Makers of small spacecraft need a rugged computer module that plugs into an electronics chassis. It runs the flight software and the serial data links. There is no air to cool it, so its heat must leave through the chassis walls, and those walls must also hold it through launch. Technicians reach it only from the rear, because its neighbours sit directly above and below. They use a hand torque driver set to 0.6 N m, which may slip to 0.8 N m.

About 200 modules are needed a year. The maker is a precision shop for aerospace equipment. It has turning, milling, grinding, sheet-metal work, laser cutting and wire erosion, and uses outside suppliers for castings, mouldings, heat treatment, coatings, electronics assembly and catalogue hardware.

The chassis is fixed:

| Chassis interface | Size |
|---|---|
| Slot pitch | 25.4 mm |
| Two facing channels | 11.9 mm high; 98 mm between floors, 84 mm between mouths |
| Lower channel wall | Ends 72 mm behind the module's front |
| Cold face | Upper channel wall |
| Backplane connector | 4 rows of 46 contacts, 1.27 × 2.54 mm grid; centre 10.8 mm below the cold face |
| Guide pins | Two, pointed, 2 mm across, 72 mm apart, 11.8 mm below the cold face |
| Supply | 5 V |

| Target | Limit |
|---|---|
| Length, front to rear | 95 mm at most |
| Mass | 300 g at most |
| Free height in the channel when released | 1 mm at least |
| Force on each cold face at 0.6 N m | 1,000 N at least |
| Power | 5 W at most |
| Chip tops above cold-face temperature, in vacuum | 20 °C at most |
| Launch load, any direction | 100 g |
| Push to seat the connector | Up to 150 N |
| Life | 100 insertions |

The designer's answer:

### What the slot asks for

Three load cases size the module:

- **Launch.** At the mass limit, 0.3 kg × 981 m/s² = 294 N in any direction.
- **Mating.** 150 N passes from the rear of the case to the connector.
- **Locking.** The driver may reach 0.8 N m, so the holding parts must survive that and still press hard enough at 0.6 N m.

The module has to slide loosely and then fill the channel. I give the flange 4.3 mm and the relaxed holding device 5.72 mm. That leaves 11.9 − 4.3 − 5.72 = 1.9 mm of free height, which the device must take up.

### Pressing sideways from a screw at the rear

| Choice | Option | Result |
|---|---|---|
| Holding | Screws down through the flanges | Heads cannot be reached from the rear |
| | Eccentric shaft | 1.9 mm of rise needs 0.95 mm of eccentricity; 600 N mm / 0.95 mm = 630 N at mid-stroke |
| | Three-piece wedge row, two 35° ramps | About 1,300 N at friction 0.12, but 650 N at 0.2 |
| | **Five-piece wedge row, four ramps** | About 2,000 N at 0.12 and 980 N at 0.2 |
| Heat path | Through the board's copper | 22 °C, even with eight solid 35 µm layers |
| | **Metal deck above the chips** | 4 °C |

The heat figures take 5 W from the middle, half to each side, over 39 mm and a 40 mm wide strip. For the deck: 2.5 × 0.039 / (167 × 0.0038 × 0.04) = 3.8 °C.

### The wedge row

Each row has a fixed anchor, front jaw, centre wedge, rear jaw and drive wedge. An M2.5 draw screw pulls the drive wedge towards the anchor. The three wedges that stay level bear on the flange, and the two jaws come down onto the channel's lower wall. Each jaw has a ramp at both ends, so it comes down flat.

Three ramps lean 35° from the upright. The fourth leans 20°: over its 5.5 mm height a 35° ramp would run back 3.9 mm, and only 3.5 mm lies between its start and the thrust washer.

- **Travel.** 1.88 mm × (3 tan 35° + tan 20°) = 4.6 mm, or 10.3 turns of 0.45 mm pitch. The screw has 5.9 mm before its tip meets the anchor's cross screw, so the row can reach 8.1 mm; the channel asks for 7.6 mm. With 45° on the three main ramps the travel would be 6.3 mm, which is too much.
- **Pull.** 600 N mm / (0.072 + 0.152 + 0.216 mm, for pitch, thread and head friction) = 1,360 N. The locking patch's drag is left out and will lower this. At 0.8 N m the pull is 1,810 N; with the twist, the screw sees about 670 MPa against 1,000 MPa yield.
- **Press.** 1,360 × (3 tan 28.2° + tan 13.2°) = 2,500 N. Friction along the walls takes this down to about 2,000 N.
- **Hardest-worked face.** The fourth ramp touches on two strips, 1.6 mm wide together and 3.8 mm long. At 0.8 N m it bears about 290 MPa, against roughly 500 MPa yield for 7075-T6.

A leaf spring on the centre wedge lifts both jaws when the screw is backed off. It lies in a groove in the flange and takes no height from the channel.

### One block from chip to cold wall

The heat frame is one piece, so no joint lies between deck and flange. Its deck is 3.8 mm thick. Pedestals reach down to the processor and the FPGA, with 2 mm pads squeezed to 1.5 mm. At an assumed 3 W/m K, the 0.7 W processor adds 0.7 × 0.0015 / (3 × 0.000253) = 1.4 °C.

The board is clamped at eight points between the frame's posts and the bottom cover's bosses. The cover stays 0.2 mm clear of the walls, so the screws clamp the board and not the case. The two front screws also pass through the guide blocks, beside the connector.

### Finding the pins while still loose

The module can sit 1.9 mm low and 0.5 mm to one side, which is 2.0 mm off the pins. Each guide bush has a funnel 4.7 mm across, so it catches a point 2.35 mm off. Its 2.2 mm bore then leaves 0.1 mm a side.

### Making 200 a year

Casting or forging dies would serve too few parts, so the metal parts are cut from stock.

| Pieces | Material | Process | What it asks of the shape |
|---|---|---|---|
| Heat frame, covers, rear panel | 6061-T6, nickel plated | Milled, drilled, tapped | Rounded inside corners; pockets open above or below |
| Guide blocks | 6061-T6, nickel plated | Milled, reamed | Through seat for the bush |
| Jaws, centre and drive wedges | 7075-T6, nickel and dry film | Milled from bar | Channels wider than the cutter; a window under each jaw's eye |
| Anchors | 303 stainless, dry film | Milled, tapped | Thread runs out into an open relief |
| Guide bushes | 303 stainless | Turned | Seat and bore in one chucking |
| Return springs, thrust washers | 301 spring strip | Laser cut | Flat, with play for the cut's scatter |
| Gap pads | Filled silicone | Laser cut | Stock thickness |
| Circuit board | High-Tg FR4, eight layers | Laminated, drilled, soldered | No parts under the posts |

The connector, chips and screws are bought. The draw screw is A286 stainless with a locking patch. It has dry film on the thread and under the head only.

### Putting it together

1. Solder the board. Press the bushes into the guide blocks and screw the blocks to the board.
2. Build each wedge row on its draw screw, which holds it together for carrying.
3. Lay the frame on its flanges. Slide each thrust washer's tongue into the flange, swing the row down and screw its anchor to the wall.
4. Fit the pads, board and bottom cover.
5. Fit the rear panel. Its stops sit behind the draw screws and keep the rows captive.
6. Fit the top cover.

### Check against the brief

| Target | Verdict |
|---|---|
| Slot pitch 25.4 mm | Met: 22 mm high; 1.5 mm stays free below when the module sits 1.9 mm low |
| Channels | Met: 96.5 mm over the flanges, 83 mm body. The side screws stand proud of the body but lie behind the lower wall's end |
| Connector and pins | Met: 4 × 46 contacts; the funnels catch 2.35 mm against 2.0 mm |
| Length 95 mm | Met: 83.5 mm |
| Mass 300 g | Met: 245 g as drawn, without the board's small parts |
| Free height 1 mm | Met: 1.9 mm bare, about 1.65 mm with coatings |
| 1,000 N on each face | Not shown yet: about 2,000 N at friction 0.12, but without the patch's drag, which must stay below 0.3 N m. Drag to be agreed with the screw's supplier and press to be tested; at 0.2 it falls just short even without drag, so the dry film is essential |
| Power 5 W | Estimated at 3 W; to be tested |
| 5 V supply, data links | Not shown: converters to the chips' 3.3 and 1.5 V and link drivers aren't in the model yet and must be designed |
| Chip tops within 20 °C | To be tested: deck and pad take about 5 °C for the processor; the flange joint in vacuum is unknown, and chips other than the processor and FPGA have no pad and cool through the board; their rise must be worked out from the finished layout |
| Launch, 100 g | Grip met by calculation at an assumed friction of 0.15: 2 × 2,000 N × 0.15 = 600 N against 240 N, and still 300 N at 1,000 N a face. Board and solder joints to be tested |
| Seating push, 150 N | To be tested for strain near the connector |
| 100 insertions | To be tested. Locking patches are commonly rated for far fewer refits, so a change interval for the draw screws or another thread lock must be settled first |

These weak spots stay open:

- Coatings lengthen the row, so the front jaw rests about 0.2 mm out, and the spring barely presses it on its anchor. The ramps must be cut back by the coatings' thickness.
- The spring strains about 0.29% in the channel. If a row is run to its stop outside a chassis, the jaws rise unevenly and the strain passes the 0.30% I allow. Rows should not be run free, and the leaf or the screw's travel must change before release.
- Backing off at the full 0.8 N m pushes the panel's stop with an estimated 1,100 N, against about 1,400 N at which it gives way. The technician must stop turning at the stop and keep grease off the screw's head: greased, it could push with about 1,800 N. The stop needs to be thicker.
- A finished row has no good gripping face, so it is fitted by hand.
- The chips are industrial grades, so radiation tolerance is not shown. The buyer has yet to name the dose; the chips must then be chosen or tested for it.

design.py (build123d, millimetres) builds the pieces and their assembly, and ends with product, the parts list, where each made piece names the folder of its shop programs.

FILE: design.py
"""Conduction-cooled plug-in computer module with two five-segment wedge locks."""
from math import copysign, cos, radians, sin, tan

from build123d import *


# Case: x across the module, y from the connector to the rear
HEIGHT = 22  # fits a slot pitch of 25.4
BODY_W, FRAME_L, WALL = 83, 79, 2.2
OVERALL_W, FLANGE_T = 96.5, 4.3
FOOT_L = 2.5  # the walls reach the floor ahead of the bottom cover
CORNER_R, EDGE, SEAM = 0.5, 0.3, 0.1
INNER_W = BODY_W - 2 * WALL
FLANGE_Z = HEIGHT - FLANGE_T
DECK_Y, DECK_Z, DECK_TOP = 18.5, 13.2, 17
POCKET_R, WEB_R = 3.5, 3.2
POST_D, POST_X = 6, 35.5
SIDE_POSTS = [(side * POST_X, y) for side in (-1, 1) for y in (31.5, 64)]
POSTS = SIDE_POSTS + [(3.5, 22.5), (0, 74)]
POST_THREAD, POST_DRILL = 5.5, 7.5  # depths

# Covers and rear panel
TOP_T, TOP_FRONT, TOP_TONGUE_W, TOP_TONGUE_Y = 1.3, 0.5, 60, -2
NOTCH_W, NOTCH_L = 48, 2
STEP_R = 1.1  # inside corners of the covers' outlines
TOP_SCREWS = [(side * 35, y) for side in (-1, 1) for y in (23.5, 72.5)] + [(-8.5, 43.5), (18, 43.5)]
TOP_BORE_D, TOP_BORE_DEPTH, TOP_BORE_EDGE = 4.1, 3.7, 0.15
BOSS_D, CORE_T, CORE_FRONT, CORE_REAR = 7, 2.5, 6, 78  # the cover is thicker inside
BOTTOM_T, BOTTOM_TONGUE_W, BOTTOM_TONGUE_Y = 2, 62, -1
SEAT_Z = BOTTOM_T + 0.2  # clear of the walls, so that the screws clamp a thin board too
SINK_D = 5.7  # for M2.5 countersunk heads
PANEL_T = 2.5
LENGTH = FRAME_L + PANEL_T
PANEL_SCREW_Y, PANEL_SCREW_Z = 76.3, 5.2
LUG_W, LUG_L, LUG_H = 6, 5.7, 5.6
DECK_SCREWS = [(side * 38.5, (DECK_Z + DECK_TOP) / 2) for side in (-1, 1)]  # M2.5, through the panel into the deck
DECK_THREAD, DECK_DRILL = 7, 8  # depths
PULLERS, PULLER_BOSS_D = [(side * 19, 9.7) for side in (-1, 1)], 6  # M3, for the handle that draws the module out
STOP_TOP, STOP_R, KEY_WAY_D = 20, 1.3, 2.8  # the panel's stops behind the draw screws, notched for the hex key
M2_CLEAR, M25_CLEAR, M25_WIDE, SIDE_SCREW_L = 2.2, 2.7, 2.9, 8

# Circuit board, chips and gap pads
BOARD_W, BOARD_FRONT, BOARD_REAR, BOARD_Z, BOARD_T = 77.4, 0, 78, 3.9, 1.6
BOARD_TOP = BOARD_Z + BOARD_T
LUG_RELIEF = 7.5  # the board's rear corners
PROCESSOR = dict(at=(5, 44), body=20, span=22, height=1.5, pad=16)  # LQFP-144
FPGA = dict(at=(-21, 44), body=14, span=16, height=1.1, pad=12)
PAD_T, PAD_GAP, PAD_R = 2, 1.5, 2  # squeezed by a quarter

# Backplane connector: 4 x 46 contacts on a 1.27 x 2.54 grid
COLUMNS, ROWS, PITCH, ROW_PITCH = 46, 4, 1.27, 2.54
PIN_D, PIN_TIP_Y, PIN_Z = 0.7, 1.1, 11.2
HOUSING_W, HOUSING_H, HOUSING_FRONT, HOUSING_FACE, HOUSING_END, HOUSING_FLOOR = 62.4, 12.2, 0.3, 4.6, 1.7, 0.9
HOUSING_REAR = 16.5
PEG_D, PEG_TIGHT, PEGS = 1.5, 0.14, [(side * 30, 3.5) for side in (-1, 1)]
TAIL_Y, TAIL_D, TAIL_L, TAIL_HOLE = 10.5, 0.4, 2.3, 0.7

# Guide sockets, for pointed backplane pins of 2 mm; the funnel catches more than the relaxed locks' play of 1.9
GUIDE_X, GUIDE_Y = 36, 0.8
GUIDE_W, GUIDE_H, GUIDE_L, GUIDE_AXIS = 6, 7.7, 3.7, 4.7
GUIDE_RING_D, GUIDE_RING_DEPTH = 5.2, 1.2
TAB_W, TAB_L, TAB_H, TAB_PLAY = 2.3, 1.5, 1.5, 0.15
GUIDE_FOOT_L, GUIDE_FOOT_H, GUIDE_SCREW_Y, GUIDE_POST_Y, GUIDE_BORE_L = 19.5, 3.4, 8.3, 13.7, 5
PILOT_YS, PILOT_PLAY = (4.5, 18), 0.04  # two pilots in holes that are drilled with the connector's
FRONT_POSTS = [(side * GUIDE_X, GUIDE_Y + GUIDE_POST_Y) for side in (-1, 1)]  # they clamp guide blocks and board to the frame
FRONT_POST_Z = BOARD_TOP + GUIDE_FOOT_H
COLLAR_D, COLLAR_T, FUNNEL_D, THROAT_D, THROAT_L, BUSH_BORE = 5.1, 1, 4.7, 3, 1.8, 2.2
BUSH_D, BUSH_L, BUSH_TIGHT, BUSH_BAND, FUNNEL = 4.5, 3.8, 0.03, 0.01, 60  # the seat stays tight in an H7 bore over its whole band

# Wedge locks: 5.72 high relaxed and 8.1 at most, for a channel of the flange's thickness plus 7.62
# The chassis rib under the jaws ends 72 behind the module's front, ahead of the side screw's head
LOCK_W, LOCK_H, LOCK_GAP = 5.4, 5.72, 0.2
INNER_H = 5.5  # the pieces that ride on the screw stay clear of the chassis
LOCK_X = BODY_W / 2 + LOCK_GAP + LOCK_W / 2
RAMP, LAND = 35, 0.5  # from the upright
RIGHT_NOSE, LEFT_NOSE, JAW_END, LOCK_END = 2.3, 0.5, 74.5, 75.5
RAMP_1, RAMP_2, RAMP_3 = 16.8, 28.4, 47.2  # where the seams meet the flange
RAMP_4, TAIL_RAMP, CHEEK, CHEEK_PLAY = 72, 20, 0.5, 0.2  # the fourth ramp lies between the rear jaw's cheeks, with room for nickel and dry film
SCORE_Y, SCORE_SLOPE, SCORE_DEPTH = 37.8, 45, 0.15
ANCHOR_SCREW_Y, ANCHOR_SCREW_DROP = 4.6, 2.6
KEY_W, KEY_H, KEY_DEPTH, KEY_R, KEY_DROP = 3.6, 4.9, 1, 0.8, 3.8
SCREW_D, SCREW_PITCH, SCREW_L, SCREW_DROP, HEAD_D = 2.5, 0.45, 65, 3.2, 4.5
WASHER_D, WASHER_T, THRUST_T = 5, 0.3, 1
HEAD_Y = LOCK_END + THRUST_T
SCREW_THREAD, KEY_THREAD = 12, 3.3
RELIEF_W, RELIEF_L = 3, 5  # room for the draw screw's tip in the anchor's wall side; it leaves two diameters of thread
RELIEF_Y = ANCHOR_SCREW_Y + RELIEF_L / 2
SPIGOT_D, SPIGOT_H, SPIGOT_Y, SPIGOT_PLAY, SPIGOT_FLOAT = 4, 1.5, 10.5, 0.06, 0.3  # takes the anchor's pull into the flange
KEYHOLE_D, KEYHOLE_Z, KEYHOLE_L, SLIT_W, KEYHOLE_PLAY = 3, 2, 10.5, 1.5, 0.2  # the thrust washer's track in the flange
CHANNEL_W, JAW_FLOOR = 2.6, 1
EYE_L, EYE_W, EYE_H, EYE_ROOF = 2.5, 4.2, 2.4, 0.8  # each jaw hangs on the return spring by an eye
STUD_Y, STUD_D, SPRING_PEG_D, EYE_REACH = 41, 3.4, 1.2, 21  # the spring's seat on the centre wedge
SPRING_T, SPRING_W, SPRING_L, SPRING_HOLE, SPRING_PRELOAD = 0.3, 2, 43, 1.4, 0.25
GROOVE_DEPTH, GROOVE_PLAY, GROOVE_R, GROOVE_END = 2.5, 0.2, 1.6, 1  # room in the flange for spring and eyes
FRONT_EYE, REAR_EYE = STUD_Y - EYE_REACH, STUD_Y + EYE_REACH
STUD_H = EYE_H - EYE_ROOF + SPRING_PRELOAD - SPRING_T
WINDOW_L = EYE_L + 2 * CHANNEL_W + 2 * SEAM  # the eye is milled out through the jaw's floor
RUN, TAIL_RUN = tan(radians(RAMP)), tan(radians(TAIL_RAMP))  # advance of a ramp for each mm of rise
TRAVEL = HEAD_Y - SCREW_L - ANCHOR_SCREW_Y - 2 / 2  # until the draw screw's tip meets the anchor screw
RISE = TRAVEL / (3 * RUN + TAIL_RUN)

UP = (Align.CENTER, Align.CENTER, Align.MIN)
DOWN = (Align.CENTER, Align.CENTER, Align.MAX)
BACK = (Align.CENTER, Align.MIN)


def mirrored(half):
    """A closed outline from its right half."""
    return half + [(-x, y) for x, y in reversed(half)]


def tails():
    return [((column - (COLUMNS - 1) / 2) * PITCH, TAIL_Y + (row - (ROWS - 1) / 2) * ROW_PITCH) for row in range(ROWS) for column in range(COLUMNS)]


def pedestal_z(chip):
    return BOARD_TOP + chip["height"] + PAD_GAP


def spring_groove():
    """Under the right flange: a groove for the spring, and a pocket along the way of each jaw's eye."""
    with BuildSketch() as groove:
        with Locations((LOCK_X, STUD_Y)):
            Rectangle(STUD_D + GROOVE_PLAY, 2 * EYE_REACH)
        for eye, way in ((FRONT_EYE, RUN * RISE), (REAR_EYE, 3 * RUN * RISE)):
            with Locations((LOCK_X, eye - way / 2)):
                RectangleRounded(EYE_W + GROOVE_PLAY, EYE_L + way + 2 * GROOVE_END, GROOVE_R)
    return groove.sketch


def webbed_posts(places):
    """Posts with rounded webs to a stretch of each wall."""
    with BuildSketch() as posts:
        for x, y in places:
            with Locations((x, y)):
                Circle(POST_D / 2)
                Rectangle(INNER_W / 2 - abs(x), POST_D, align=(Align.MIN if x > 0 else Align.MAX, Align.CENTER))
            with Locations((copysign((BODY_W - WALL) / 2, x), y)):
                Rectangle(WALL, POST_D + 2 * POCKET_R)
        fillet(posts.vertices().filter_by(lambda v: abs(abs(v.X) - INNER_W / 2) < 0.01 and any(abs(v.Y - y) < POST_D for x, y in places)), WEB_R)
    return posts.sketch


def make_heat_frame():
    with BuildPart() as frame:
        for z, width in ((0, BODY_W), (FLANGE_Z, OVERALL_W)):  # a wall and its flange
            with BuildSketch(Plane.XY.offset(z)) as plan:
                with Locations((INNER_W / 2, 0)):
                    Rectangle((width - INNER_W) / 2, FRAME_L, align=Align.MIN)
                fillet(plan.vertices().group_by(Axis.X)[-1], CORNER_R)
            extrude(amount=HEIGHT - z)
        chamfer(frame.faces().sort_by(Axis.Z)[-1].edges(), EDGE)
        with Locations((0, FOOT_L, 0)):  # room for the bottom cover
            Box(OVERALL_W, FRAME_L, SEAT_Z, align=(Align.CENTER, Align.MIN, Align.MIN), mode=Mode.SUBTRACT)
        with BuildSketch(Plane.YZ):
            with Locations((ANCHOR_SCREW_Y, FLANGE_Z - ANCHOR_SCREW_DROP)):  # M2, tapped right through the thin wall
                Circle(2 / 2)
            with Locations((PANEL_SCREW_Y, PANEL_SCREW_Z)):
                Circle(M2_CLEAR / 2)
        extrude(amount=BODY_W / 2, mode=Mode.SUBTRACT)
        with BuildSketch(Plane.XY.offset(FLANGE_Z)), Locations((LOCK_X, SPIGOT_Y)):  # a slot, since the wall places the anchor sideways
            SlotOverall(SPIGOT_D + SPIGOT_FLOAT, SPIGOT_D)
        extrude(amount=SPIGOT_H + EDGE, mode=Mode.SUBTRACT)
        extrude(Plane.XY.offset(FLANGE_Z) * spring_groove(), amount=GROOVE_DEPTH, mode=Mode.SUBTRACT)
        with BuildSketch(Plane.XZ.offset(-FRAME_L)), Locations((LOCK_X, FLANGE_Z + KEYHOLE_Z)):
            Circle(KEYHOLE_D / 2)
        extrude(amount=KEYHOLE_L, mode=Mode.SUBTRACT)
        with BuildSketch(Plane.XY.offset(FLANGE_Z)), Locations((LOCK_X, FRAME_L)):
            SlotOverall(2 * (KEYHOLE_L - EDGE), SLIT_W, rotation=90)
        extrude(amount=KEYHOLE_Z, mode=Mode.SUBTRACT)
        mirror(about=Plane.YZ)
        with BuildSketch(Plane.XY.offset(DECK_Z)):  # the deck reaches forward to the front posts
            with Locations((0, GUIDE_Y + GUIDE_POST_Y)):
                Rectangle(INNER_W, FRAME_L - GUIDE_Y - GUIDE_POST_Y, align=BACK)
            with Locations((0, DECK_Y)):
                RectangleRounded(2 * GUIDE_X - POST_D, DECK_Y, POCKET_R, align=(Align.CENTER, Align.MAX), mode=Mode.SUBTRACT)
        extrude(amount=DECK_TOP - DECK_Z)
        extrude(Plane.XY.offset(FRONT_POST_Z) * webbed_posts(FRONT_POSTS), amount=DECK_TOP - FRONT_POST_Z)
        with BuildSketch(Plane.XY.offset(BOARD_TOP)):
            add(webbed_posts(SIDE_POSTS))
            with Locations(*POSTS):
                Circle(POST_D / 2)
        extrude(amount=DECK_Z - BOARD_TOP)
        for chip in (PROCESSOR, FPGA):  # pedestals
            with BuildSketch(Plane.XY.offset(DECK_Z)), Locations(chip["at"]):
                RectangleRounded(chip["pad"], chip["pad"], PAD_R)
            extrude(amount=pedestal_z(chip) - DECK_Z)
        with Locations(*[(x, y, BOARD_TOP) for x, y in POSTS]):  # M2.5
            Cylinder(2.5 / 2, POST_THREAD, align=UP, mode=Mode.SUBTRACT)
            Cylinder(2.05 / 2, POST_DRILL, align=UP, mode=Mode.SUBTRACT)
        with Locations(*[(x, y, DECK_TOP) for x, y in FRONT_POSTS]):  # M2.5
            Cylinder(2.5 / 2, DECK_TOP - FRONT_POST_Z, align=DOWN, mode=Mode.SUBTRACT)
        with Locations(Plane.XZ.offset(-FRAME_L)), Locations(*DECK_SCREWS):  # M2.5
            Cylinder(2.5 / 2, DECK_THREAD, align=UP, mode=Mode.SUBTRACT)
            Cylinder(2.05 / 2, DECK_DRILL, align=UP, mode=Mode.SUBTRACT)
        with Locations(*[(x, y, DECK_TOP) for x, y in TOP_SCREWS]):  # M2
            Cylinder(2 / 2, DECK_TOP - DECK_Z, align=DOWN, mode=Mode.SUBTRACT)
    return frame.part


def cover_outline(half, inside):
    """Half an outline, mirrored, with the corners at the places `inside` rounded for the cutter."""
    with BuildSketch() as outline:
        Polygon(*mirrored(half), align=None)
        corners = outline.vertices()
        hollow = corners.filter_by(lambda v: any((Vector(abs(v.X), v.Y) - Vector(p)).length < 0.01 for p in inside))
        fillet(hollow, STEP_R)
        fillet([v for v in corners if v not in hollow], CORNER_R)
    return outline.sketch


def top_outline():
    side, root, notch = INNER_W / 2 - SEAM, (TOP_TONGUE_W / 2, TOP_FRONT), (NOTCH_W / 2, LENGTH - NOTCH_L)
    return cover_outline([(TOP_TONGUE_W / 2, TOP_TONGUE_Y), root, (side, TOP_FRONT), (side, LENGTH), (NOTCH_W / 2, LENGTH), notch], [root, notch])


def bottom_outline():
    front = FOOT_L + SEAM
    root = (BOTTOM_TONGUE_W / 2, front)
    return cover_outline([(BOTTOM_TONGUE_W / 2, BOTTOM_TONGUE_Y), root, (BODY_W / 2, front), (BODY_W / 2, FRAME_L - SEAM)], [root])


def make_top_cover():
    with BuildPart() as cover:
        extrude(top_outline(), amount=-TOP_T)
        chamfer(cover.faces().sort_by(Axis.Z)[-1].edges(), EDGE)
        with BuildSketch(Plane.XY.offset(-TOP_T)), Locations((0, CORE_FRONT)):
            Rectangle(INNER_W - 2 * SEAM, CORE_REAR - CORE_FRONT, align=BACK)
        extrude(amount=TOP_T - CORE_T)
        with Locations(*TOP_SCREWS):
            Cylinder(BOSS_D / 2, HEIGHT - DECK_TOP, align=DOWN)
            CounterBoreHole(M2_CLEAR / 2, TOP_BORE_D / 2, TOP_BORE_DEPTH)
        chamfer([edge for rim in cover.faces().sort_by(Axis.Z)[-1].inner_wires() for edge in rim.edges()], TOP_BORE_EDGE)
    return cover.part


def make_bottom_cover():
    with BuildPart() as cover:
        extrude(bottom_outline(), amount=BOTTOM_T)
        chamfer(cover.faces().sort_by(Axis.Z)[0].edges(), EDGE)
        with Locations(*POSTS, *FRONT_POSTS):
            Cylinder(POST_D / 2, BOARD_Z, align=UP)
        with Locations(*[Location((x, y, 0), (180, 0, 0)) for x, y in POSTS + FRONT_POSTS]):
            CounterSinkHole(M25_CLEAR / 2, SINK_D / 2, counter_sink_angle=90)
    return cover.part


LUG_X = INNER_W / 2 - SEAM / 2  # outer face of a lug


def panel_outline():
    """A stop on each side reaches behind a draw screw's head and closes the keyhole, which keeps the lock captive."""
    side, foot = BODY_W / 2, FLANGE_Z - INNER_H
    with BuildSketch() as outline:
        Polygon(*mirrored([(side, 0), (side, foot), (LOCK_X, foot), (LOCK_X, STOP_TOP), (side, STOP_TOP), (side, HEIGHT)]), align=None)
        fillet(outline.vertices().filter_by(lambda v: abs(v.X) < LOCK_X - 1 and 1 < v.Y < HEIGHT - 1), STOP_R)
        fillet(outline.vertices().filter_by(lambda v: abs(v.Y - HEIGHT / 2) > HEIGHT / 2 - 0.01), CORNER_R)
    return outline.sketch


def make_rear_panel():
    with BuildPart() as panel:
        with BuildSketch(Plane.XZ):
            add(panel_outline())
            with Locations((0, HEIGHT - TOP_T - SEAM)):  # the top cover lies between two ears
                Rectangle(INNER_W, HEIGHT, align=BACK, mode=Mode.SUBTRACT)
            with Locations((0, FLANGE_Z - SCREW_DROP)), GridLocations(2 * LOCK_X, 0, 2, 1):
                Circle(KEY_WAY_D / 2, mode=Mode.SUBTRACT)
        extrude(amount=PANEL_T, dir=(0, 1, 0))
        with BuildSketch(Plane.XZ):
            with Locations((0, PANEL_SCREW_Z)), GridLocations(2 * LUG_X - LUG_W, 0, 2, 1):
                RectangleRounded(LUG_W, LUG_H, CORNER_R)
            with Locations(*PULLERS):
                Circle(PULLER_BOSS_D / 2)
        extrude(amount=LUG_L)
        with BuildSketch(Plane.YZ), Locations((PANEL_SCREW_Y - FRAME_L, PANEL_SCREW_Z)):  # M2
            Circle(2 / 2)
        extrude(amount=LUG_X, both=True, mode=Mode.SUBTRACT)
        with Locations(*[Location((x, PANEL_T, z), (-90, 0, 0)) for x, z in PULLERS]):  # M3
            Hole(3 / 2)
        with Locations(*[Location((x, PANEL_T, z), (-90, 0, 0)) for x, z in DECK_SCREWS]):
            CounterSinkHole(M25_CLEAR / 2, SINK_D / 2, counter_sink_angle=90)
    return panel.part


def board_outline():
    slot, slot_end = TAB_W / 2 + TAB_PLAY, GUIDE_Y + TAB_L + 0.8
    side, relief_x, relief_y = BOARD_W / 2, BOARD_W / 2 - LUG_RELIEF, FRAME_L - LUG_RELIEF
    with BuildSketch() as outline:
        Polygon(*mirrored([(GUIDE_X - slot, BOARD_FRONT), (GUIDE_X - slot, slot_end), (GUIDE_X + slot, slot_end), (GUIDE_X + slot, BOARD_FRONT),
                           (side, BOARD_FRONT), (side, relief_y), (relief_x, relief_y), (relief_x, BOARD_REAR)]), align=None)
        fillet(outline.vertices(), CORNER_R)
    return outline.sketch


GUIDE_SCREWS = [(side * GUIDE_X, GUIDE_Y + GUIDE_SCREW_Y) for side in (-1, 1)]
PILOTS = [(side * GUIDE_X, GUIDE_Y + y) for side in (-1, 1) for y in PILOT_YS]


def make_circuit_board():
    with BuildPart() as board:
        with BuildSketch():
            add(board_outline())
            for places, d in ((POSTS + FRONT_POSTS, M25_WIDE), (GUIDE_SCREWS, M2_CLEAR), (PEGS + PILOTS, PEG_D), (tails(), TAIL_HOLE)):
                with Locations(*places):
                    Circle(d / 2, mode=Mode.SUBTRACT)
        extrude(amount=BOARD_T)
    return board.part


def make_chip(chip):
    with BuildPart() as package:
        Box(chip["body"], chip["body"], chip["height"], align=UP)
        for turn in (0, 90):  # the rows of leads
            Box(chip["span"], chip["body"] - 2, 0.2, rotation=(0, 0, turn), align=UP)
    return package.part


def make_gap_pad(chip):
    with BuildPart() as pad:
        with BuildSketch():
            RectangleRounded(chip["pad"], chip["pad"], PAD_R)
        extrude(amount=-PAD_T)
    return pad.part


def make_connector_housing():
    with BuildPart() as housing:
        with BuildSketch(), Locations((0, HOUSING_FRONT)):
            Rectangle(HOUSING_W, HOUSING_REAR - HOUSING_FRONT, align=BACK)
        extrude(amount=HOUSING_H)
        with BuildSketch(Plane.XY.offset(HOUSING_FLOOR)):
            Rectangle(HOUSING_W - 2 * HOUSING_END, HOUSING_FACE, align=BACK)
        extrude(amount=HOUSING_H, mode=Mode.SUBTRACT)
        chamfer(housing.edges().filter_by(Axis.X).group_by(Axis.Z)[-1].group_by(Axis.Y)[0], CORNER_R)
        with Locations(*PEGS):  # pegs with crush ribs, drawn round at the ribs' size
            Cylinder((PEG_D + PEG_TIGHT) / 2, BOARD_T, align=DOWN)
    return housing.part


def make_connector_contacts():
    """Pins in the open front of the housing and tails under it; each pin and its tail are one contact."""
    with BuildPart() as pin:
        Cylinder(PIN_D / 2, HOUSING_FACE - PIN_TIP_Y, align=UP)
        fillet(pin.edges().sort_by(Axis.Z)[-1], 0.25)
    with BuildPart() as contacts:
        with Locations(Plane.XZ.offset(-HOUSING_FACE)), Locations((0, PIN_Z - BOARD_TOP)), GridLocations(PITCH, ROW_PITCH, COLUMNS, ROWS):
            add(pin.part)
        with Locations(*tails()):
            Box(TAIL_D, TAIL_D, TAIL_L, align=DOWN)
    return contacts.part


def make_guide_block():
    with BuildPart() as block:
        with BuildSketch(Plane.YZ):
            Rectangle(GUIDE_L, GUIDE_H, align=Align.MIN)
            Rectangle(GUIDE_FOOT_L, GUIDE_FOOT_H, align=Align.MIN)
        extrude(amount=GUIDE_W / 2, both=True)
        Box(TAB_W, TAB_L, TAB_H, align=(Align.CENTER, Align.MIN, Align.MAX))
        with Locations(*[(0, y) for y in PILOT_YS]):
            Cylinder((PEG_D - PILOT_PLAY) / 2, TAB_H, align=DOWN)
        with Locations(Plane.XZ), Locations((0, GUIDE_AXIS)):
            CounterBoreHole(BUSH_D / 2, GUIDE_RING_D / 2, GUIDE_RING_DEPTH, GUIDE_BORE_L)
        with Locations((0, GUIDE_SCREW_Y, GUIDE_FOOT_H)):  # M2
            Hole(2 / 2)
        with Locations((0, GUIDE_POST_Y, GUIDE_FOOT_H)):
            Hole(M25_WIDE / 2)
    return block.part

def make_guide_bush():
    with BuildPart() as bush:
        Cylinder((BUSH_D + BUSH_TIGHT) / 2, BUSH_L, align=DOWN)
        chamfer(bush.edges().filter_by(GeomType.CIRCLE).sort_by(Axis.Z)[0], 0.2)
        Cylinder(COLLAR_D / 2, COLLAR_T, align=DOWN)
        CounterSinkHole(THROAT_D / 2, FUNNEL_D / 2, THROAT_L, FUNNEL)
        with Locations((0, 0, -THROAT_L)):
            CounterSinkHole(BUSH_BORE / 2, THROAT_D / 2, counter_sink_angle=FUNNEL)
    return bush.part


# Wedges: y along the lock, z = 0 on the flange. Each end is a list of (y, z) from the flange down.
def square_end(y, height):
    return [(y, 0), (y, -height)]


def ramp_end(y, lean, height):
    """A ramp from y on the flange that runs to the rear (lean 1) or front (-1), with a land at its tip."""
    return [(y + lean * RUN * LAND, 0), (y + lean * RUN * LAND, -LAND), (y + lean * RUN * height, -height)]


def toe_end(y, lean):
    """A jaw's ramp: its toe is chamfered, so that it rides onto the chassis rib."""
    toe = y + lean * RUN * (LOCK_H - LAND)
    return [(y, 0), (toe, LAND - LOCK_H), (toe - lean * LAND, -LOCK_H)]


def tail_ramp(height):
    return [(RAMP_4, 0), (RAMP_4 + TAIL_RUN * height, -height)]


def wedge_side(front, rear):
    with BuildSketch() as side:
        Polygon(*front, *reversed(rear), align=None)
    return side.sketch


def anchor_side(nose):
    return wedge_side(square_end(nose, LOCK_H), ramp_end(RAMP_1, -1, LOCK_H))


def front_jaw_side():
    return wedge_side(toe_end(RAMP_1, -1), toe_end(RAMP_2, 1))


def centre_side():
    return wedge_side(ramp_end(RAMP_2, 1, INNER_H), ramp_end(RAMP_3, -1, INNER_H))


def rear_jaw_side():
    return wedge_side(toe_end(RAMP_3, -1), square_end(JAW_END, LOCK_H))


def drive_side():
    return wedge_side(tail_ramp(INNER_H), square_end(LOCK_END, INNER_H))


def jaw(side, eye):
    """A channel with a window in its clamping face; its eye bridges the draw screw and the return spring."""
    with BuildPart() as wedge:
        extrude(Plane.YZ * side, amount=LOCK_W / 2, both=True)
        with BuildSketch(), Locations((0, eye)):
            RectangleRounded(EYE_W, EYE_L, CORNER_R)
        extrude(amount=EYE_H)
        with BuildSketch(Plane.XY.offset(JAW_FLOOR - LOCK_H)):
            Rectangle(CHANNEL_W, FRAME_L, align=BACK)
        extrude(amount=LOCK_H - JAW_FLOOR + EYE_H - EYE_ROOF, mode=Mode.SUBTRACT)
        with BuildSketch(), Locations((0, eye)):
            SlotOverall(WINDOW_L, CHANNEL_W, rotation=90)
        extrude(amount=-LOCK_H, mode=Mode.SUBTRACT)
    return wedge.part


def make_front_jaw():
    return jaw(front_jaw_side(), FRONT_EYE)


def make_rear_jaw():
    with BuildPart() as wedge:
        add(jaw(rear_jaw_side(), REAR_EYE))
        extrude(Plane.YZ * wedge_side(tail_ramp(LOCK_H), square_end(JAW_END, LOCK_H)), amount=LOCK_W / 2 - CHEEK, both=True, mode=Mode.SUBTRACT)
    return wedge.part


def bored_wedge(side, width):
    with BuildPart() as wedge:
        extrude(Plane.YZ * side, amount=width / 2, both=True)
        with BuildSketch(Plane.XZ), Locations((0, -SCREW_DROP)):
            Circle(CHANNEL_W / 2)
        extrude(amount=-FRAME_L, mode=Mode.SUBTRACT)
    return wedge.part


def make_centre_wedge():
    with BuildPart() as wedge:
        add(bored_wedge(centre_side(), LOCK_W))
        with Locations((0, STUD_Y)):
            Cylinder(STUD_D / 2, STUD_H, align=UP)
            Cylinder(SPRING_PEG_D / 2, EYE_H, align=UP)
        with BuildSketch(Plane((0, SCORE_Y, 0), x_dir=(1, 0, 0)).rotated((SCORE_SLOPE, 0, 0))), GridLocations(LOCK_W, 0, 2, 1):
            RegularPolygon(SCORE_DEPTH, 4)
        extrude(amount=2 * LOCK_H, both=True, mode=Mode.SUBTRACT)
    return wedge.part


DRIVE_W = LOCK_W - 2 * CHEEK - CHEEK_PLAY


def make_drive_wedge():
    return bored_wedge(drive_side(), DRIVE_W)


def anchor(side, nose):
    """The lock's nut and first ramp; it is wider than the row, and lies against the wall."""
    with BuildPart() as wedge:
        extrude(Plane.YZ.offset(side * LOCK_W / 2) * anchor_side(nose), amount=LOCK_W + LOCK_GAP, dir=(-side, 0, 0))
        chamfer(wedge.edges().filter_by(Axis.Z).group_by(Axis.Y)[0], EDGE)
        with BuildSketch(Plane.YZ.offset(side * RELIEF_W / 2)), Locations((RELIEF_Y, -SCREW_DROP)):
            SlotOverall(RELIEF_L, RELIEF_W)
        extrude(amount=LOCK_W, dir=(-side, 0, 0), mode=Mode.SUBTRACT)
        with BuildSketch(Plane.XZ.offset(-RELIEF_Y)), Locations((0, -SCREW_DROP)):  # M2.5, through to the relief
            Circle(SCREW_D / 2)
        extrude(amount=-RAMP_1, mode=Mode.SUBTRACT)
        with Locations(Plane.YZ), Locations((ANCHOR_SCREW_Y, -ANCHOR_SCREW_DROP)):
            Hole(M2_CLEAR / 2)
        with Locations((0, SPIGOT_Y)):
            Cylinder((SPIGOT_D - SPIGOT_PLAY) / 2, SPIGOT_H, align=UP)
    return wedge.part


def make_right_anchor():
    return anchor(1, RIGHT_NOSE)


def make_left_anchor():
    """Its longer nose has a pocket with a set screw in its floor."""
    with BuildPart() as wedge:
        add(anchor(-1, LEFT_NOSE))
        with BuildSketch(Plane.XZ.offset(-LEFT_NOSE)):
            RectangleRounded(KEY_W, 2 * KEY_H, KEY_R)
        extrude(amount=-KEY_DEPTH, mode=Mode.SUBTRACT)
        with Locations(Plane.XZ.offset(-LEFT_NOSE - KEY_DEPTH)), Locations((0, -KEY_DROP)):  # M1.6, through to the relief
            Hole(1.6 / 2, KEY_THREAD + 1)
    return wedge.part


def make_return_spring():
    """A flat leaf on the centre wedge's peg. It is drawn free: each jaw's eye holds an end down by the preload."""
    with BuildPart() as spring:
        with BuildSketch() as outline:
            SlotOverall(SPRING_L, SPRING_W, rotation=90)
            Circle(STUD_D / 2)
            fillet(outline.vertices().filter_by(lambda v: abs(v.X) < SPRING_W / 2 + 0.01 and abs(v.Y) < STUD_D), STUD_D)
        extrude(amount=SPRING_T)
        Hole(SPRING_HOLE / 2)
    return spring.part


def make_thrust_washer():
    """Its tongue runs in the flange's keyhole, so it cannot turn, and it carries the weight of the draw screw's free end."""
    with BuildPart() as washer:
        with BuildSketch():
            with Locations((0, SCREW_DROP - INNER_H)):
                RectangleRounded(LOCK_W, INNER_H - KEYHOLE_PLAY / 2, CORNER_R, align=BACK)
            Rectangle(SLIT_W - KEYHOLE_PLAY, SCREW_DROP + KEYHOLE_Z, align=BACK)
            with Locations((0, SCREW_DROP + KEYHOLE_Z)):
                Circle((KEYHOLE_D - KEYHOLE_PLAY) / 2)
        extrude(amount=THRUST_T)
        Hole(M25_CLEAR / 2)
    return washer.part


# Bought fasteners: a screw's origin is under its head, or at the top of a countersunk or set screw, and its shank points to -z
def socket_head(screw, top, key, depth):
    with BuildPart() as headed:
        add(screw)
        with BuildSketch(Plane.XY.offset(top)):
            RegularPolygon(key / 2, 6, major_radius=False)
        extrude(amount=-depth, mode=Mode.SUBTRACT)
    return headed.part


def make_cap_screw(d, length, head_d, key):
    with BuildPart() as screw:
        Cylinder(head_d / 2, d, align=UP)
        fillet(screw.edges().sort_by(Axis.Z)[-1], d / 10)
        Cylinder(d / 2, length, align=DOWN)
    return socket_head(screw.part, d, key, 0.55 * d)


def make_button_screw():
    """M2 x 8, head 3.5 x 1.1."""
    with BuildPart() as screw:
        Cylinder(3.5 / 2, 1.1, align=UP)
        fillet(screw.edges().sort_by(Axis.Z)[-1], 0.85)
        Cylinder(2 / 2, SIDE_SCREW_L, align=DOWN)
    return socket_head(screw.part, 1.1, 1.3, 0.8)


def make_pan_screw():
    """ISO 7045 M2 x 5."""
    with BuildPart() as screw:
        Cylinder(4 / 2, 1.6, align=UP)
        fillet(screw.edges().sort_by(Axis.Z)[-1], 0.85)
        with Locations((0, 0, 1.6)), PolarLocations(0, 2, angular_range=180):
            Box(2, 0.5, 1, align=DOWN, mode=Mode.SUBTRACT)
        Cylinder(2 / 2, 5, align=DOWN)
    return screw.part


def make_countersunk_screw(length):
    """ISO 10642 M2.5."""
    with BuildPart() as screw:
        Cone(2.5 / 2, 5.6 / 2, 1.55, align=DOWN)
        Cylinder(2.5 / 2, length, align=DOWN)
    return socket_head(screw.part, 0, 1.5, 1.1)


def make_key_screw():
    """ISO 4026 M1.6 x 2.5."""
    with BuildPart() as screw:
        Cylinder(1.6 / 2, 2.5, align=DOWN)
        chamfer(screw.edges().filter_by(GeomType.CIRCLE), 0.15)
    return socket_head(screw.part, 0, 0.7, 0.8)


def make_side_washer():
    """ISO 7089 M2."""
    with BuildPart() as washer:
        Cylinder(WASHER_D / 2, WASHER_T, align=UP)
        Hole(M2_CLEAR / 2)
    return washer.part


if __name__ == "__main__":
    SIDES = (-1, 1)  # copy 1 is the left one
    TO_FRONT, TO_REAR, TO_FLOOR = (90, 0, 0), (-90, 0, 0), (180, 0, 0)
    AXIS_Z, SUNK = FLANGE_Z - SCREW_DROP, (SINK_D - 5.6) / 2
    locks = [Location((side * LOCK_X, 0, FLANGE_Z)) for side in SIDES]
    at_head = lambda facing: [Location((side * LOCK_X, HEAD_Y, AXIS_Z), facing) for side in SIDES]
    outward = lambda x, y, z: [Location((side * x, y, z), (0, side * 90, 0)) for side in SIDES]
    at_panel = lambda x: outward(x, PANEL_SCREW_Y, PANEL_SCREW_Z)

    guide_block, guide_bush, spring = make_guide_block(), make_guide_bush(), make_return_spring()
    front_jaw, centre, rear_jaw, drive = make_front_jaw(), make_centre_wedge(), make_rear_jaw(), make_drive_wedge()
    draw_screw, top_screw = make_cap_screw(SCREW_D, SCREW_L, HEAD_D, 2), make_cap_screw(2, 5, 3.8, 1.5)
    panel_screw, board_screw, post_screw = map(make_countersunk_screw, (8, 10, 14))
    side_screw, guide_screw = make_button_screw(), make_pan_screw()
    side_washer, thrust_washer = make_side_washer(), make_thrust_washer()

    assembly = Compound(children=[
        Location((0, 0, 0)) * make_heat_frame(),  # Heat frame-1
        Location((0, 0, HEIGHT)) * make_top_cover(),  # Top cover-1
        Location((0, 0, 0)) * make_bottom_cover(),  # Bottom cover-1
        Location((0, FRAME_L, 0)) * make_rear_panel(),  # Rear panel-1
        Location((0, 0, BOARD_Z)) * make_circuit_board(),  # Circuit board-1
        Location((*PROCESSOR["at"], BOARD_TOP)) * make_chip(PROCESSOR),  # Processor-1
        Location((*FPGA["at"], BOARD_TOP)) * make_chip(FPGA),  # FPGA-1
        Location((*PROCESSOR["at"], pedestal_z(PROCESSOR))) * make_gap_pad(PROCESSOR),  # Large gap pad-1
        Location((*FPGA["at"], pedestal_z(FPGA))) * make_gap_pad(FPGA),  # Small gap pad-1
        Location((0, 0, BOARD_TOP)) * make_connector_housing(),  # Connector housing-1
        Location((0, 0, BOARD_TOP)) * make_connector_contacts(),  # Connector contacts-1
        *[Location((side * GUIDE_X, GUIDE_Y, BOARD_TOP)) * guide_block for side in SIDES],  # Guide block
        *[Location((side * GUIDE_X, GUIDE_Y + GUIDE_RING_DEPTH - COLLAR_T, BOARD_TOP + GUIDE_AXIS), TO_FRONT) * guide_bush for side in SIDES],  # Guide bush
        *[Location((x, y, BOARD_Z), TO_FLOOR) * guide_screw for x, y in GUIDE_SCREWS],  # Guide screw
        locks[0] * make_left_anchor(),  # Left anchor-1
        locks[1] * make_right_anchor(),  # Right anchor-1
        Location((-LOCK_X, LEFT_NOSE + 0.4, FLANGE_Z - KEY_DROP), TO_FRONT) * make_key_screw(),  # Key screw-1
        *[lock * front_jaw for lock in locks],  # Front jaw
        *[lock * centre for lock in locks],  # Centre wedge
        *[lock * rear_jaw for lock in locks],  # Rear jaw
        *[lock * drive for lock in locks],  # Drive wedge
        *[lock * Location((0, STUD_Y, STUD_H)) * spring for lock in locks],  # Return spring
        *[place * thrust_washer for place in at_head(TO_FRONT)],  # Thrust washer
        *[place * draw_screw for place in at_head(TO_REAR)],  # Draw screw
        *[place * side_screw for place in outward(LOCK_X + LOCK_W / 2, ANCHOR_SCREW_Y, FLANGE_Z - ANCHOR_SCREW_DROP)],  # Anchor screw
        *[place * side_washer for place in at_panel(BODY_W / 2)],  # Side washer
        *[place * side_screw for place in at_panel(BODY_W / 2 + WASHER_T)],  # Side screw
        *[Location((x, LENGTH - SUNK, z), TO_REAR) * panel_screw for x, z in DECK_SCREWS],  # Panel screw
        *[Location((x, y, HEIGHT - TOP_BORE_DEPTH)) * top_screw for x, y in TOP_SCREWS],  # Top screw
        *[Location((x, y, SUNK), TO_FLOOR) * board_screw for x, y in POSTS],  # Board screw
        *[Location((x, y, SUNK), TO_FLOOR) * post_screw for x, y in FRONT_POSTS],  # Post screw
    ])

    def made(name, material="aluminium 6061-T6", finish="nickel", **more):
        return {name: {"folder": name.lower().replace(" ", "_"), "material": material, "finish": finish, **more}}

    def copies(name, *numbers):
        return [f"{name}-{n}" for n in numbers]

    CONNECTOR = "right-angle backplane connector, 4 x 46 pins, 1.27 x 2.54 mm, 1 A a pin"
    STEEL = {"material": "stainless steel 304", "finish": "stainless steel"}
    WEDGE = "aluminium 7075-T6"
    LOCKS = [(1, "left", -LOCK_X), (2, "right", LOCK_X)]
    TURNS = TRAVEL / SCREW_PITCH
    down = lambda ramp: [0, sin(radians(ramp)), -cos(radians(ramp))]
    slide = lambda ramp: RISE / cos(radians(ramp))

    product = {
        "name": "Conduction-cooled computer module",
        "yearly": 200,
        "pieces": {
            **made("Heat frame"), **made("Top cover"), **made("Bottom cover"), **made("Rear panel"),
            **made("Circuit board", "FR4", "green"),
            **made("Large gap pad", "silicone", "grey rubber"), **made("Small gap pad", "silicone", "grey rubber"),  # soft and ceramic-filled
            **made("Guide block"), **made("Guide bush", "stainless steel 303", "stainless steel"),
            **made("Left anchor", "stainless steel 303", "stainless steel"), **made("Right anchor", "stainless steel 303", "stainless steel"),
            **made("Front jaw", WEDGE), **made("Centre wedge", WEDGE), **made("Rear jaw", WEDGE), **made("Drive wedge", WEDGE),
            **made("Return spring", "stainless spring steel 301", "stainless steel", flexible=True),
            **made("Thrust washer", "stainless spring steel 301", "stainless steel"),
            "Processor": {"bought": "processor, 400 MHz, LQFP-144, 3.3 V 0.7 W", "finish": "black plastic", "grams": 1.3},
            "FPGA": {"bought": "flash FPGA A3P250, 6144 tiles, 36 kbit RAM, VQFP-100, 1.5 and 3.3 V 0.5 W", "finish": "black plastic", "grams": 0.6},
            "Connector housing": {"bought": CONNECTOR, "finish": "black plastic", "grams": 13},
            "Connector contacts": {"bought": CONNECTOR, "finish": "gold", "material": "phosphor bronze"},
            # The screws without a patch go in with thread locker
            # The top of the draw screw's head stays bare: it brakes on the rear panel's stop when the screw is backed off
            "Draw screw": {"bought": "wedge-lock socket screw M2.5 x 65 +-0.1, A286 stainless of 1000 MPa yield, dry-film lubricated on the thread and under the head only, with locking patch", **STEEL,
                           "threads": [{"male": True, "d": SCREW_D, "pitch": SCREW_PITCH, "from": [0, 0, SCREW_THREAD - SCREW_L], "to": [0, 0, -SCREW_L]}]},
            "Top screw": {"bought": "ISO4762 M2x5", "finish": "stainless steel"},
            "Board screw": {"bought": "ISO10642 M2.5x10", "finish": "stainless steel"},
            "Post screw": {"bought": "ISO10642 M2.5x14", "finish": "stainless steel"},
            "Panel screw": {"bought": "ISO10642 M2.5x8", "finish": "stainless steel"},
            "Key screw": {"bought": "ISO4026 M1.6x2.5", "finish": "stainless steel"},
            "Side washer": {"bought": "ISO7089 M2", "finish": "stainless steel"},
            "Guide screw": {"bought": "ISO7045 M2x5", "finish": "stainless steel"},
            "Anchor screw": {"bought": "button head socket screw M2 x 8 with plain shank, A286 stainless", **STEEL,
                             "threads": [{"male": True, "d": 2, "pitch": 0.4, "from": [0, 0, 3.5 - SIDE_SCREW_L], "to": [0, 0, -SIDE_SCREW_L]}]},
            "Side screw": {"bought": "button head socket screw M2 x 8, A2 stainless", **STEEL,
                           "threads": [{"male": True, "d": 2, "pitch": 0.4, "from": [0, 0, 0], "to": [0, 0, -SIDE_SCREW_L]}]},
        },
        "bodies": {
            "frame": ["Heat frame-1"],
            **{f"{side} screw": [f"Draw screw-{n}"] for n, side, x in LOCKS},
            **{f"{side} washer": [f"Thrust washer-{n}", f"Drive wedge-{n}"] for n, side, x in LOCKS},  # two pieces pressed end to end
            **{f"{side} front jaw": [f"Front jaw-{n}"] for n, side, x in LOCKS},
            **{f"{side} centre": [f"Centre wedge-{n}", f"Return spring-{n}"] for n, side, x in LOCKS},
            **{f"{side} rear jaw": [f"Rear jaw-{n}"] for n, side, x in LOCKS},
        },
        "joins": [
            *[[f"{part}-1", "Circuit board-1", "solder"] for part in ("Processor", "FPGA", "Connector contacts")],
            ["Connector housing-1", "Circuit board-1", "press"],
            *[[f"{size} gap pad-1", "Heat frame-1", "glue"] for size in ("Large", "Small")],  # by the pad's own tacky face
            *[[f"Guide bush-{n}", f"Guide block-{n}", "press"] for n in (1, 2)],
        ],
        "joints": [joint for n, side, x in LOCKS for joint in (
            {"name": f"{side} screw", "type": "screw", "on": "frame", "moves": f"{side} screw", "at": [x, HEAD_Y, AXIS_Z], "axis": [0, -1, 0], "pitch": SCREW_PITCH, "range": [0, 360 * TURNS]},
            {"name": f"{side} washer", "type": "slide", "on": "frame", "moves": f"{side} washer", "at": [x, HEAD_Y, AXIS_Z], "axis": [0, -1, 0], "range": [0, TRAVEL]},
            {"name": f"{side} centre", "type": "slide", "on": f"{side} washer", "moves": f"{side} centre", "at": [x, STUD_Y, AXIS_Z], "axis": [0, 1, 0], "range": [0, (RUN + TAIL_RUN) * RISE]},
            {"name": f"{side} rear jaw", "type": "slide", "on": f"{side} centre", "moves": f"{side} rear jaw", "at": [x, REAR_EYE, AXIS_Z], "axis": down(-RAMP), "range": [0, slide(RAMP)]},
            {"name": f"{side} front jaw", "type": "slide", "on": f"{side} centre", "moves": f"{side} front jaw", "at": [x, FRONT_EYE, AXIS_Z], "axis": down(RAMP), "range": [0, slide(RAMP)]},
        )],
        "followers": [follower for n, side, x in LOCKS for follower in (  # the spring lifts the jaws, and the ramps spread the row
            {"joint": f"{side} washer", "between": [f"Thrust washer-{n}", f"Draw screw-{n}"], "toward": -1},
            {"joint": f"{side} centre", "between": [f"Front jaw-{n}", f"{side.title()} anchor-1"], "toward": -1},
            {"joint": f"{side} rear jaw", "between": [f"Rear jaw-{n}", f"Drive wedge-{n}"], "toward": -1},
            {"joint": f"{side} front jaw", "between": [f"Front jaw-{n}", f"{side.title()} anchor-1"], "toward": -1},
        )],
        "bends": [[f"Return spring-{n}", f"{end} jaw-{n}"] for n in (1, 2) for end in ("Front", "Rear")],
        "springs": [{"copy": f"Return spring-{n}", "from": [f"{side} centre", [x, STUD_Y, FLANGE_Z + STUD_H]], "to": [f"{side} {end} jaw", [x, eye, FLANGE_Z + STUD_H]]}
                    for n, side, x in LOCKS for end, eye in (("front", FRONT_EYE), ("rear", REAR_EYE))],
        "stops": [{"joint": f"{side} screw", "at": at, "between": [f"Draw screw-{n}", stop]}
                  for n, side, x in LOCKS for at, stop in ((0, "Rear panel-1"), (360 * TURNS, f"Anchor screw-{n}"))],
        "order": [
            *[{"group": f"{side} guide", "steps": [
                {"put": [f"Guide block-{n}"]},
                {"put": [f"Guide bush-{n}"], "from": [0, -1, 0], "travel": 10}]} for n, side, x in LOCKS],
            {"group": "board", "steps": [
                {"put": ["Circuit board-1"]},
                {"put": ["Processor-1", "FPGA-1"], "from": [0, 0, 1], "travel": 10},
                {"put": ["Connector housing-1", "Connector contacts-1"], "from": [0, 0, 1], "travel": 10},
                *[{"put": [f"@{side} guide"], "from": [0, 0, 1], "travel": 15} for n, side, x in LOCKS],
                {"put": copies("Guide screw", 1, 2), "from": [0, 0, -1], "travel": 10}]},
            *[{"group": f"{side} lock", "steps": [  # the draw screw and the anchor hold it together
                {"put": [f"Centre wedge-{n}"]},
                {"put": [f"Return spring-{n}"], "from": [0, 0, 1], "travel": 5},
                {"put": [f"Front jaw-{n}"], "from": [0, -1, 0], "travel": 20},
                {"put": [f"Rear jaw-{n}"], "from": [0, 1, 0], "travel": 25},
                {"put": [f"{side.title()} anchor-1"], "from": [0, -1, 0], "travel": 10},
                {"put": [f"Drive wedge-{n}"], "from": [0, 1, 0], "travel": 10},
                {"put": [f"Thrust washer-{n}"], "from": [0, 1, 0], "travel": 10},
                {"put": [f"Draw screw-{n}"], "from": [0, 1, 0], "travel": 75}]} for n, side, x in LOCKS],
            {"put": ["Heat frame-1"]},  # it lies on its flanges until the bottom cover is on
            *[step for n, side, x in LOCKS for step in (  # the washer's tongue slides into the keyhole, then the lock swings onto the flange
                {"put": [f"@{side} lock"], "turn": {"at": [x, HEAD_Y - THRUST_T / 2, FLANGE_Z], "axis": [1, 0, 0], "angle": 11}, "path": [[0, 6, 0], [0, 0, -25]]},
                {"put": [f"Anchor screw-{n}"], "from": [x / LOCK_X, 0, 0], "travel": 15})],
            {"put": ["Key screw-1"], "from": [0, -1, 0], "travel": 10},
            {"put": ["Large gap pad-1", "Small gap pad-1"], "from": [0, 0, -1], "travel": 15},
            {"put": ["@board"], "from": [0, 0, -1], "travel": 25},
            {"put": ["Bottom cover-1"], "from": [0, 0, -1], "travel": 10},
            {"put": copies("Board screw", *range(1, 7)) + copies("Post screw", 1, 2), "from": [0, 0, -1], "travel": 20},
            {"put": ["Rear panel-1"], "from": [0, 1, 0], "travel": 15},
            {"put": copies("Panel screw", 1, 2), "from": [0, 1, 0], "travel": 15},
            *[{"put": [f"{name}-{n}"], "from": [x / LOCK_X, 0, 0], "travel": 15} for n, side, x in LOCKS for name in ("Side washer", "Side screw")],
            {"put": ["Top cover-1"], "from": [0, 0, 1], "travel": 10},
            {"put": copies("Top screw", *range(1, 7)), "from": [0, 0, 1], "travel": 15},
        ],
        "show": [
            {"move": {"right screw": 360 * TURNS}, "seconds": 2},
            {"move": {"left screw": 360 * TURNS}, "seconds": 2},
            {"move": {"left screw": 0, "right screw": 0}, "seconds": 2},
        ],
        "part_of": "spacecraft electronics chassis",
        "tolerances": {"Guide bush": {"features": [{"at": [(BUSH_D + BUSH_TIGHT) / 2, 0, -BUSH_L / 2], "size": [-BUSH_BAND, 0]}]}},

        "spec": {
            "size": [OVERALL_W, LENGTH - TOP_TONGUE_Y, HEIGHT], "grams": 245, "volts": 5, "watts": 3, "mates": [["Rear panel-1", "M3"]],
            "work": [{"drive": f"{side} screw", "by": "hand", "out": f"{side} front jaw", "travel": slide(RAMP), "newtons": 800} for n, side, x in LOCKS],
            "loads": [{"joint": f"{side} screw", "newton_metres": 0.8} for n, side, x in LOCKS],
        },
    }
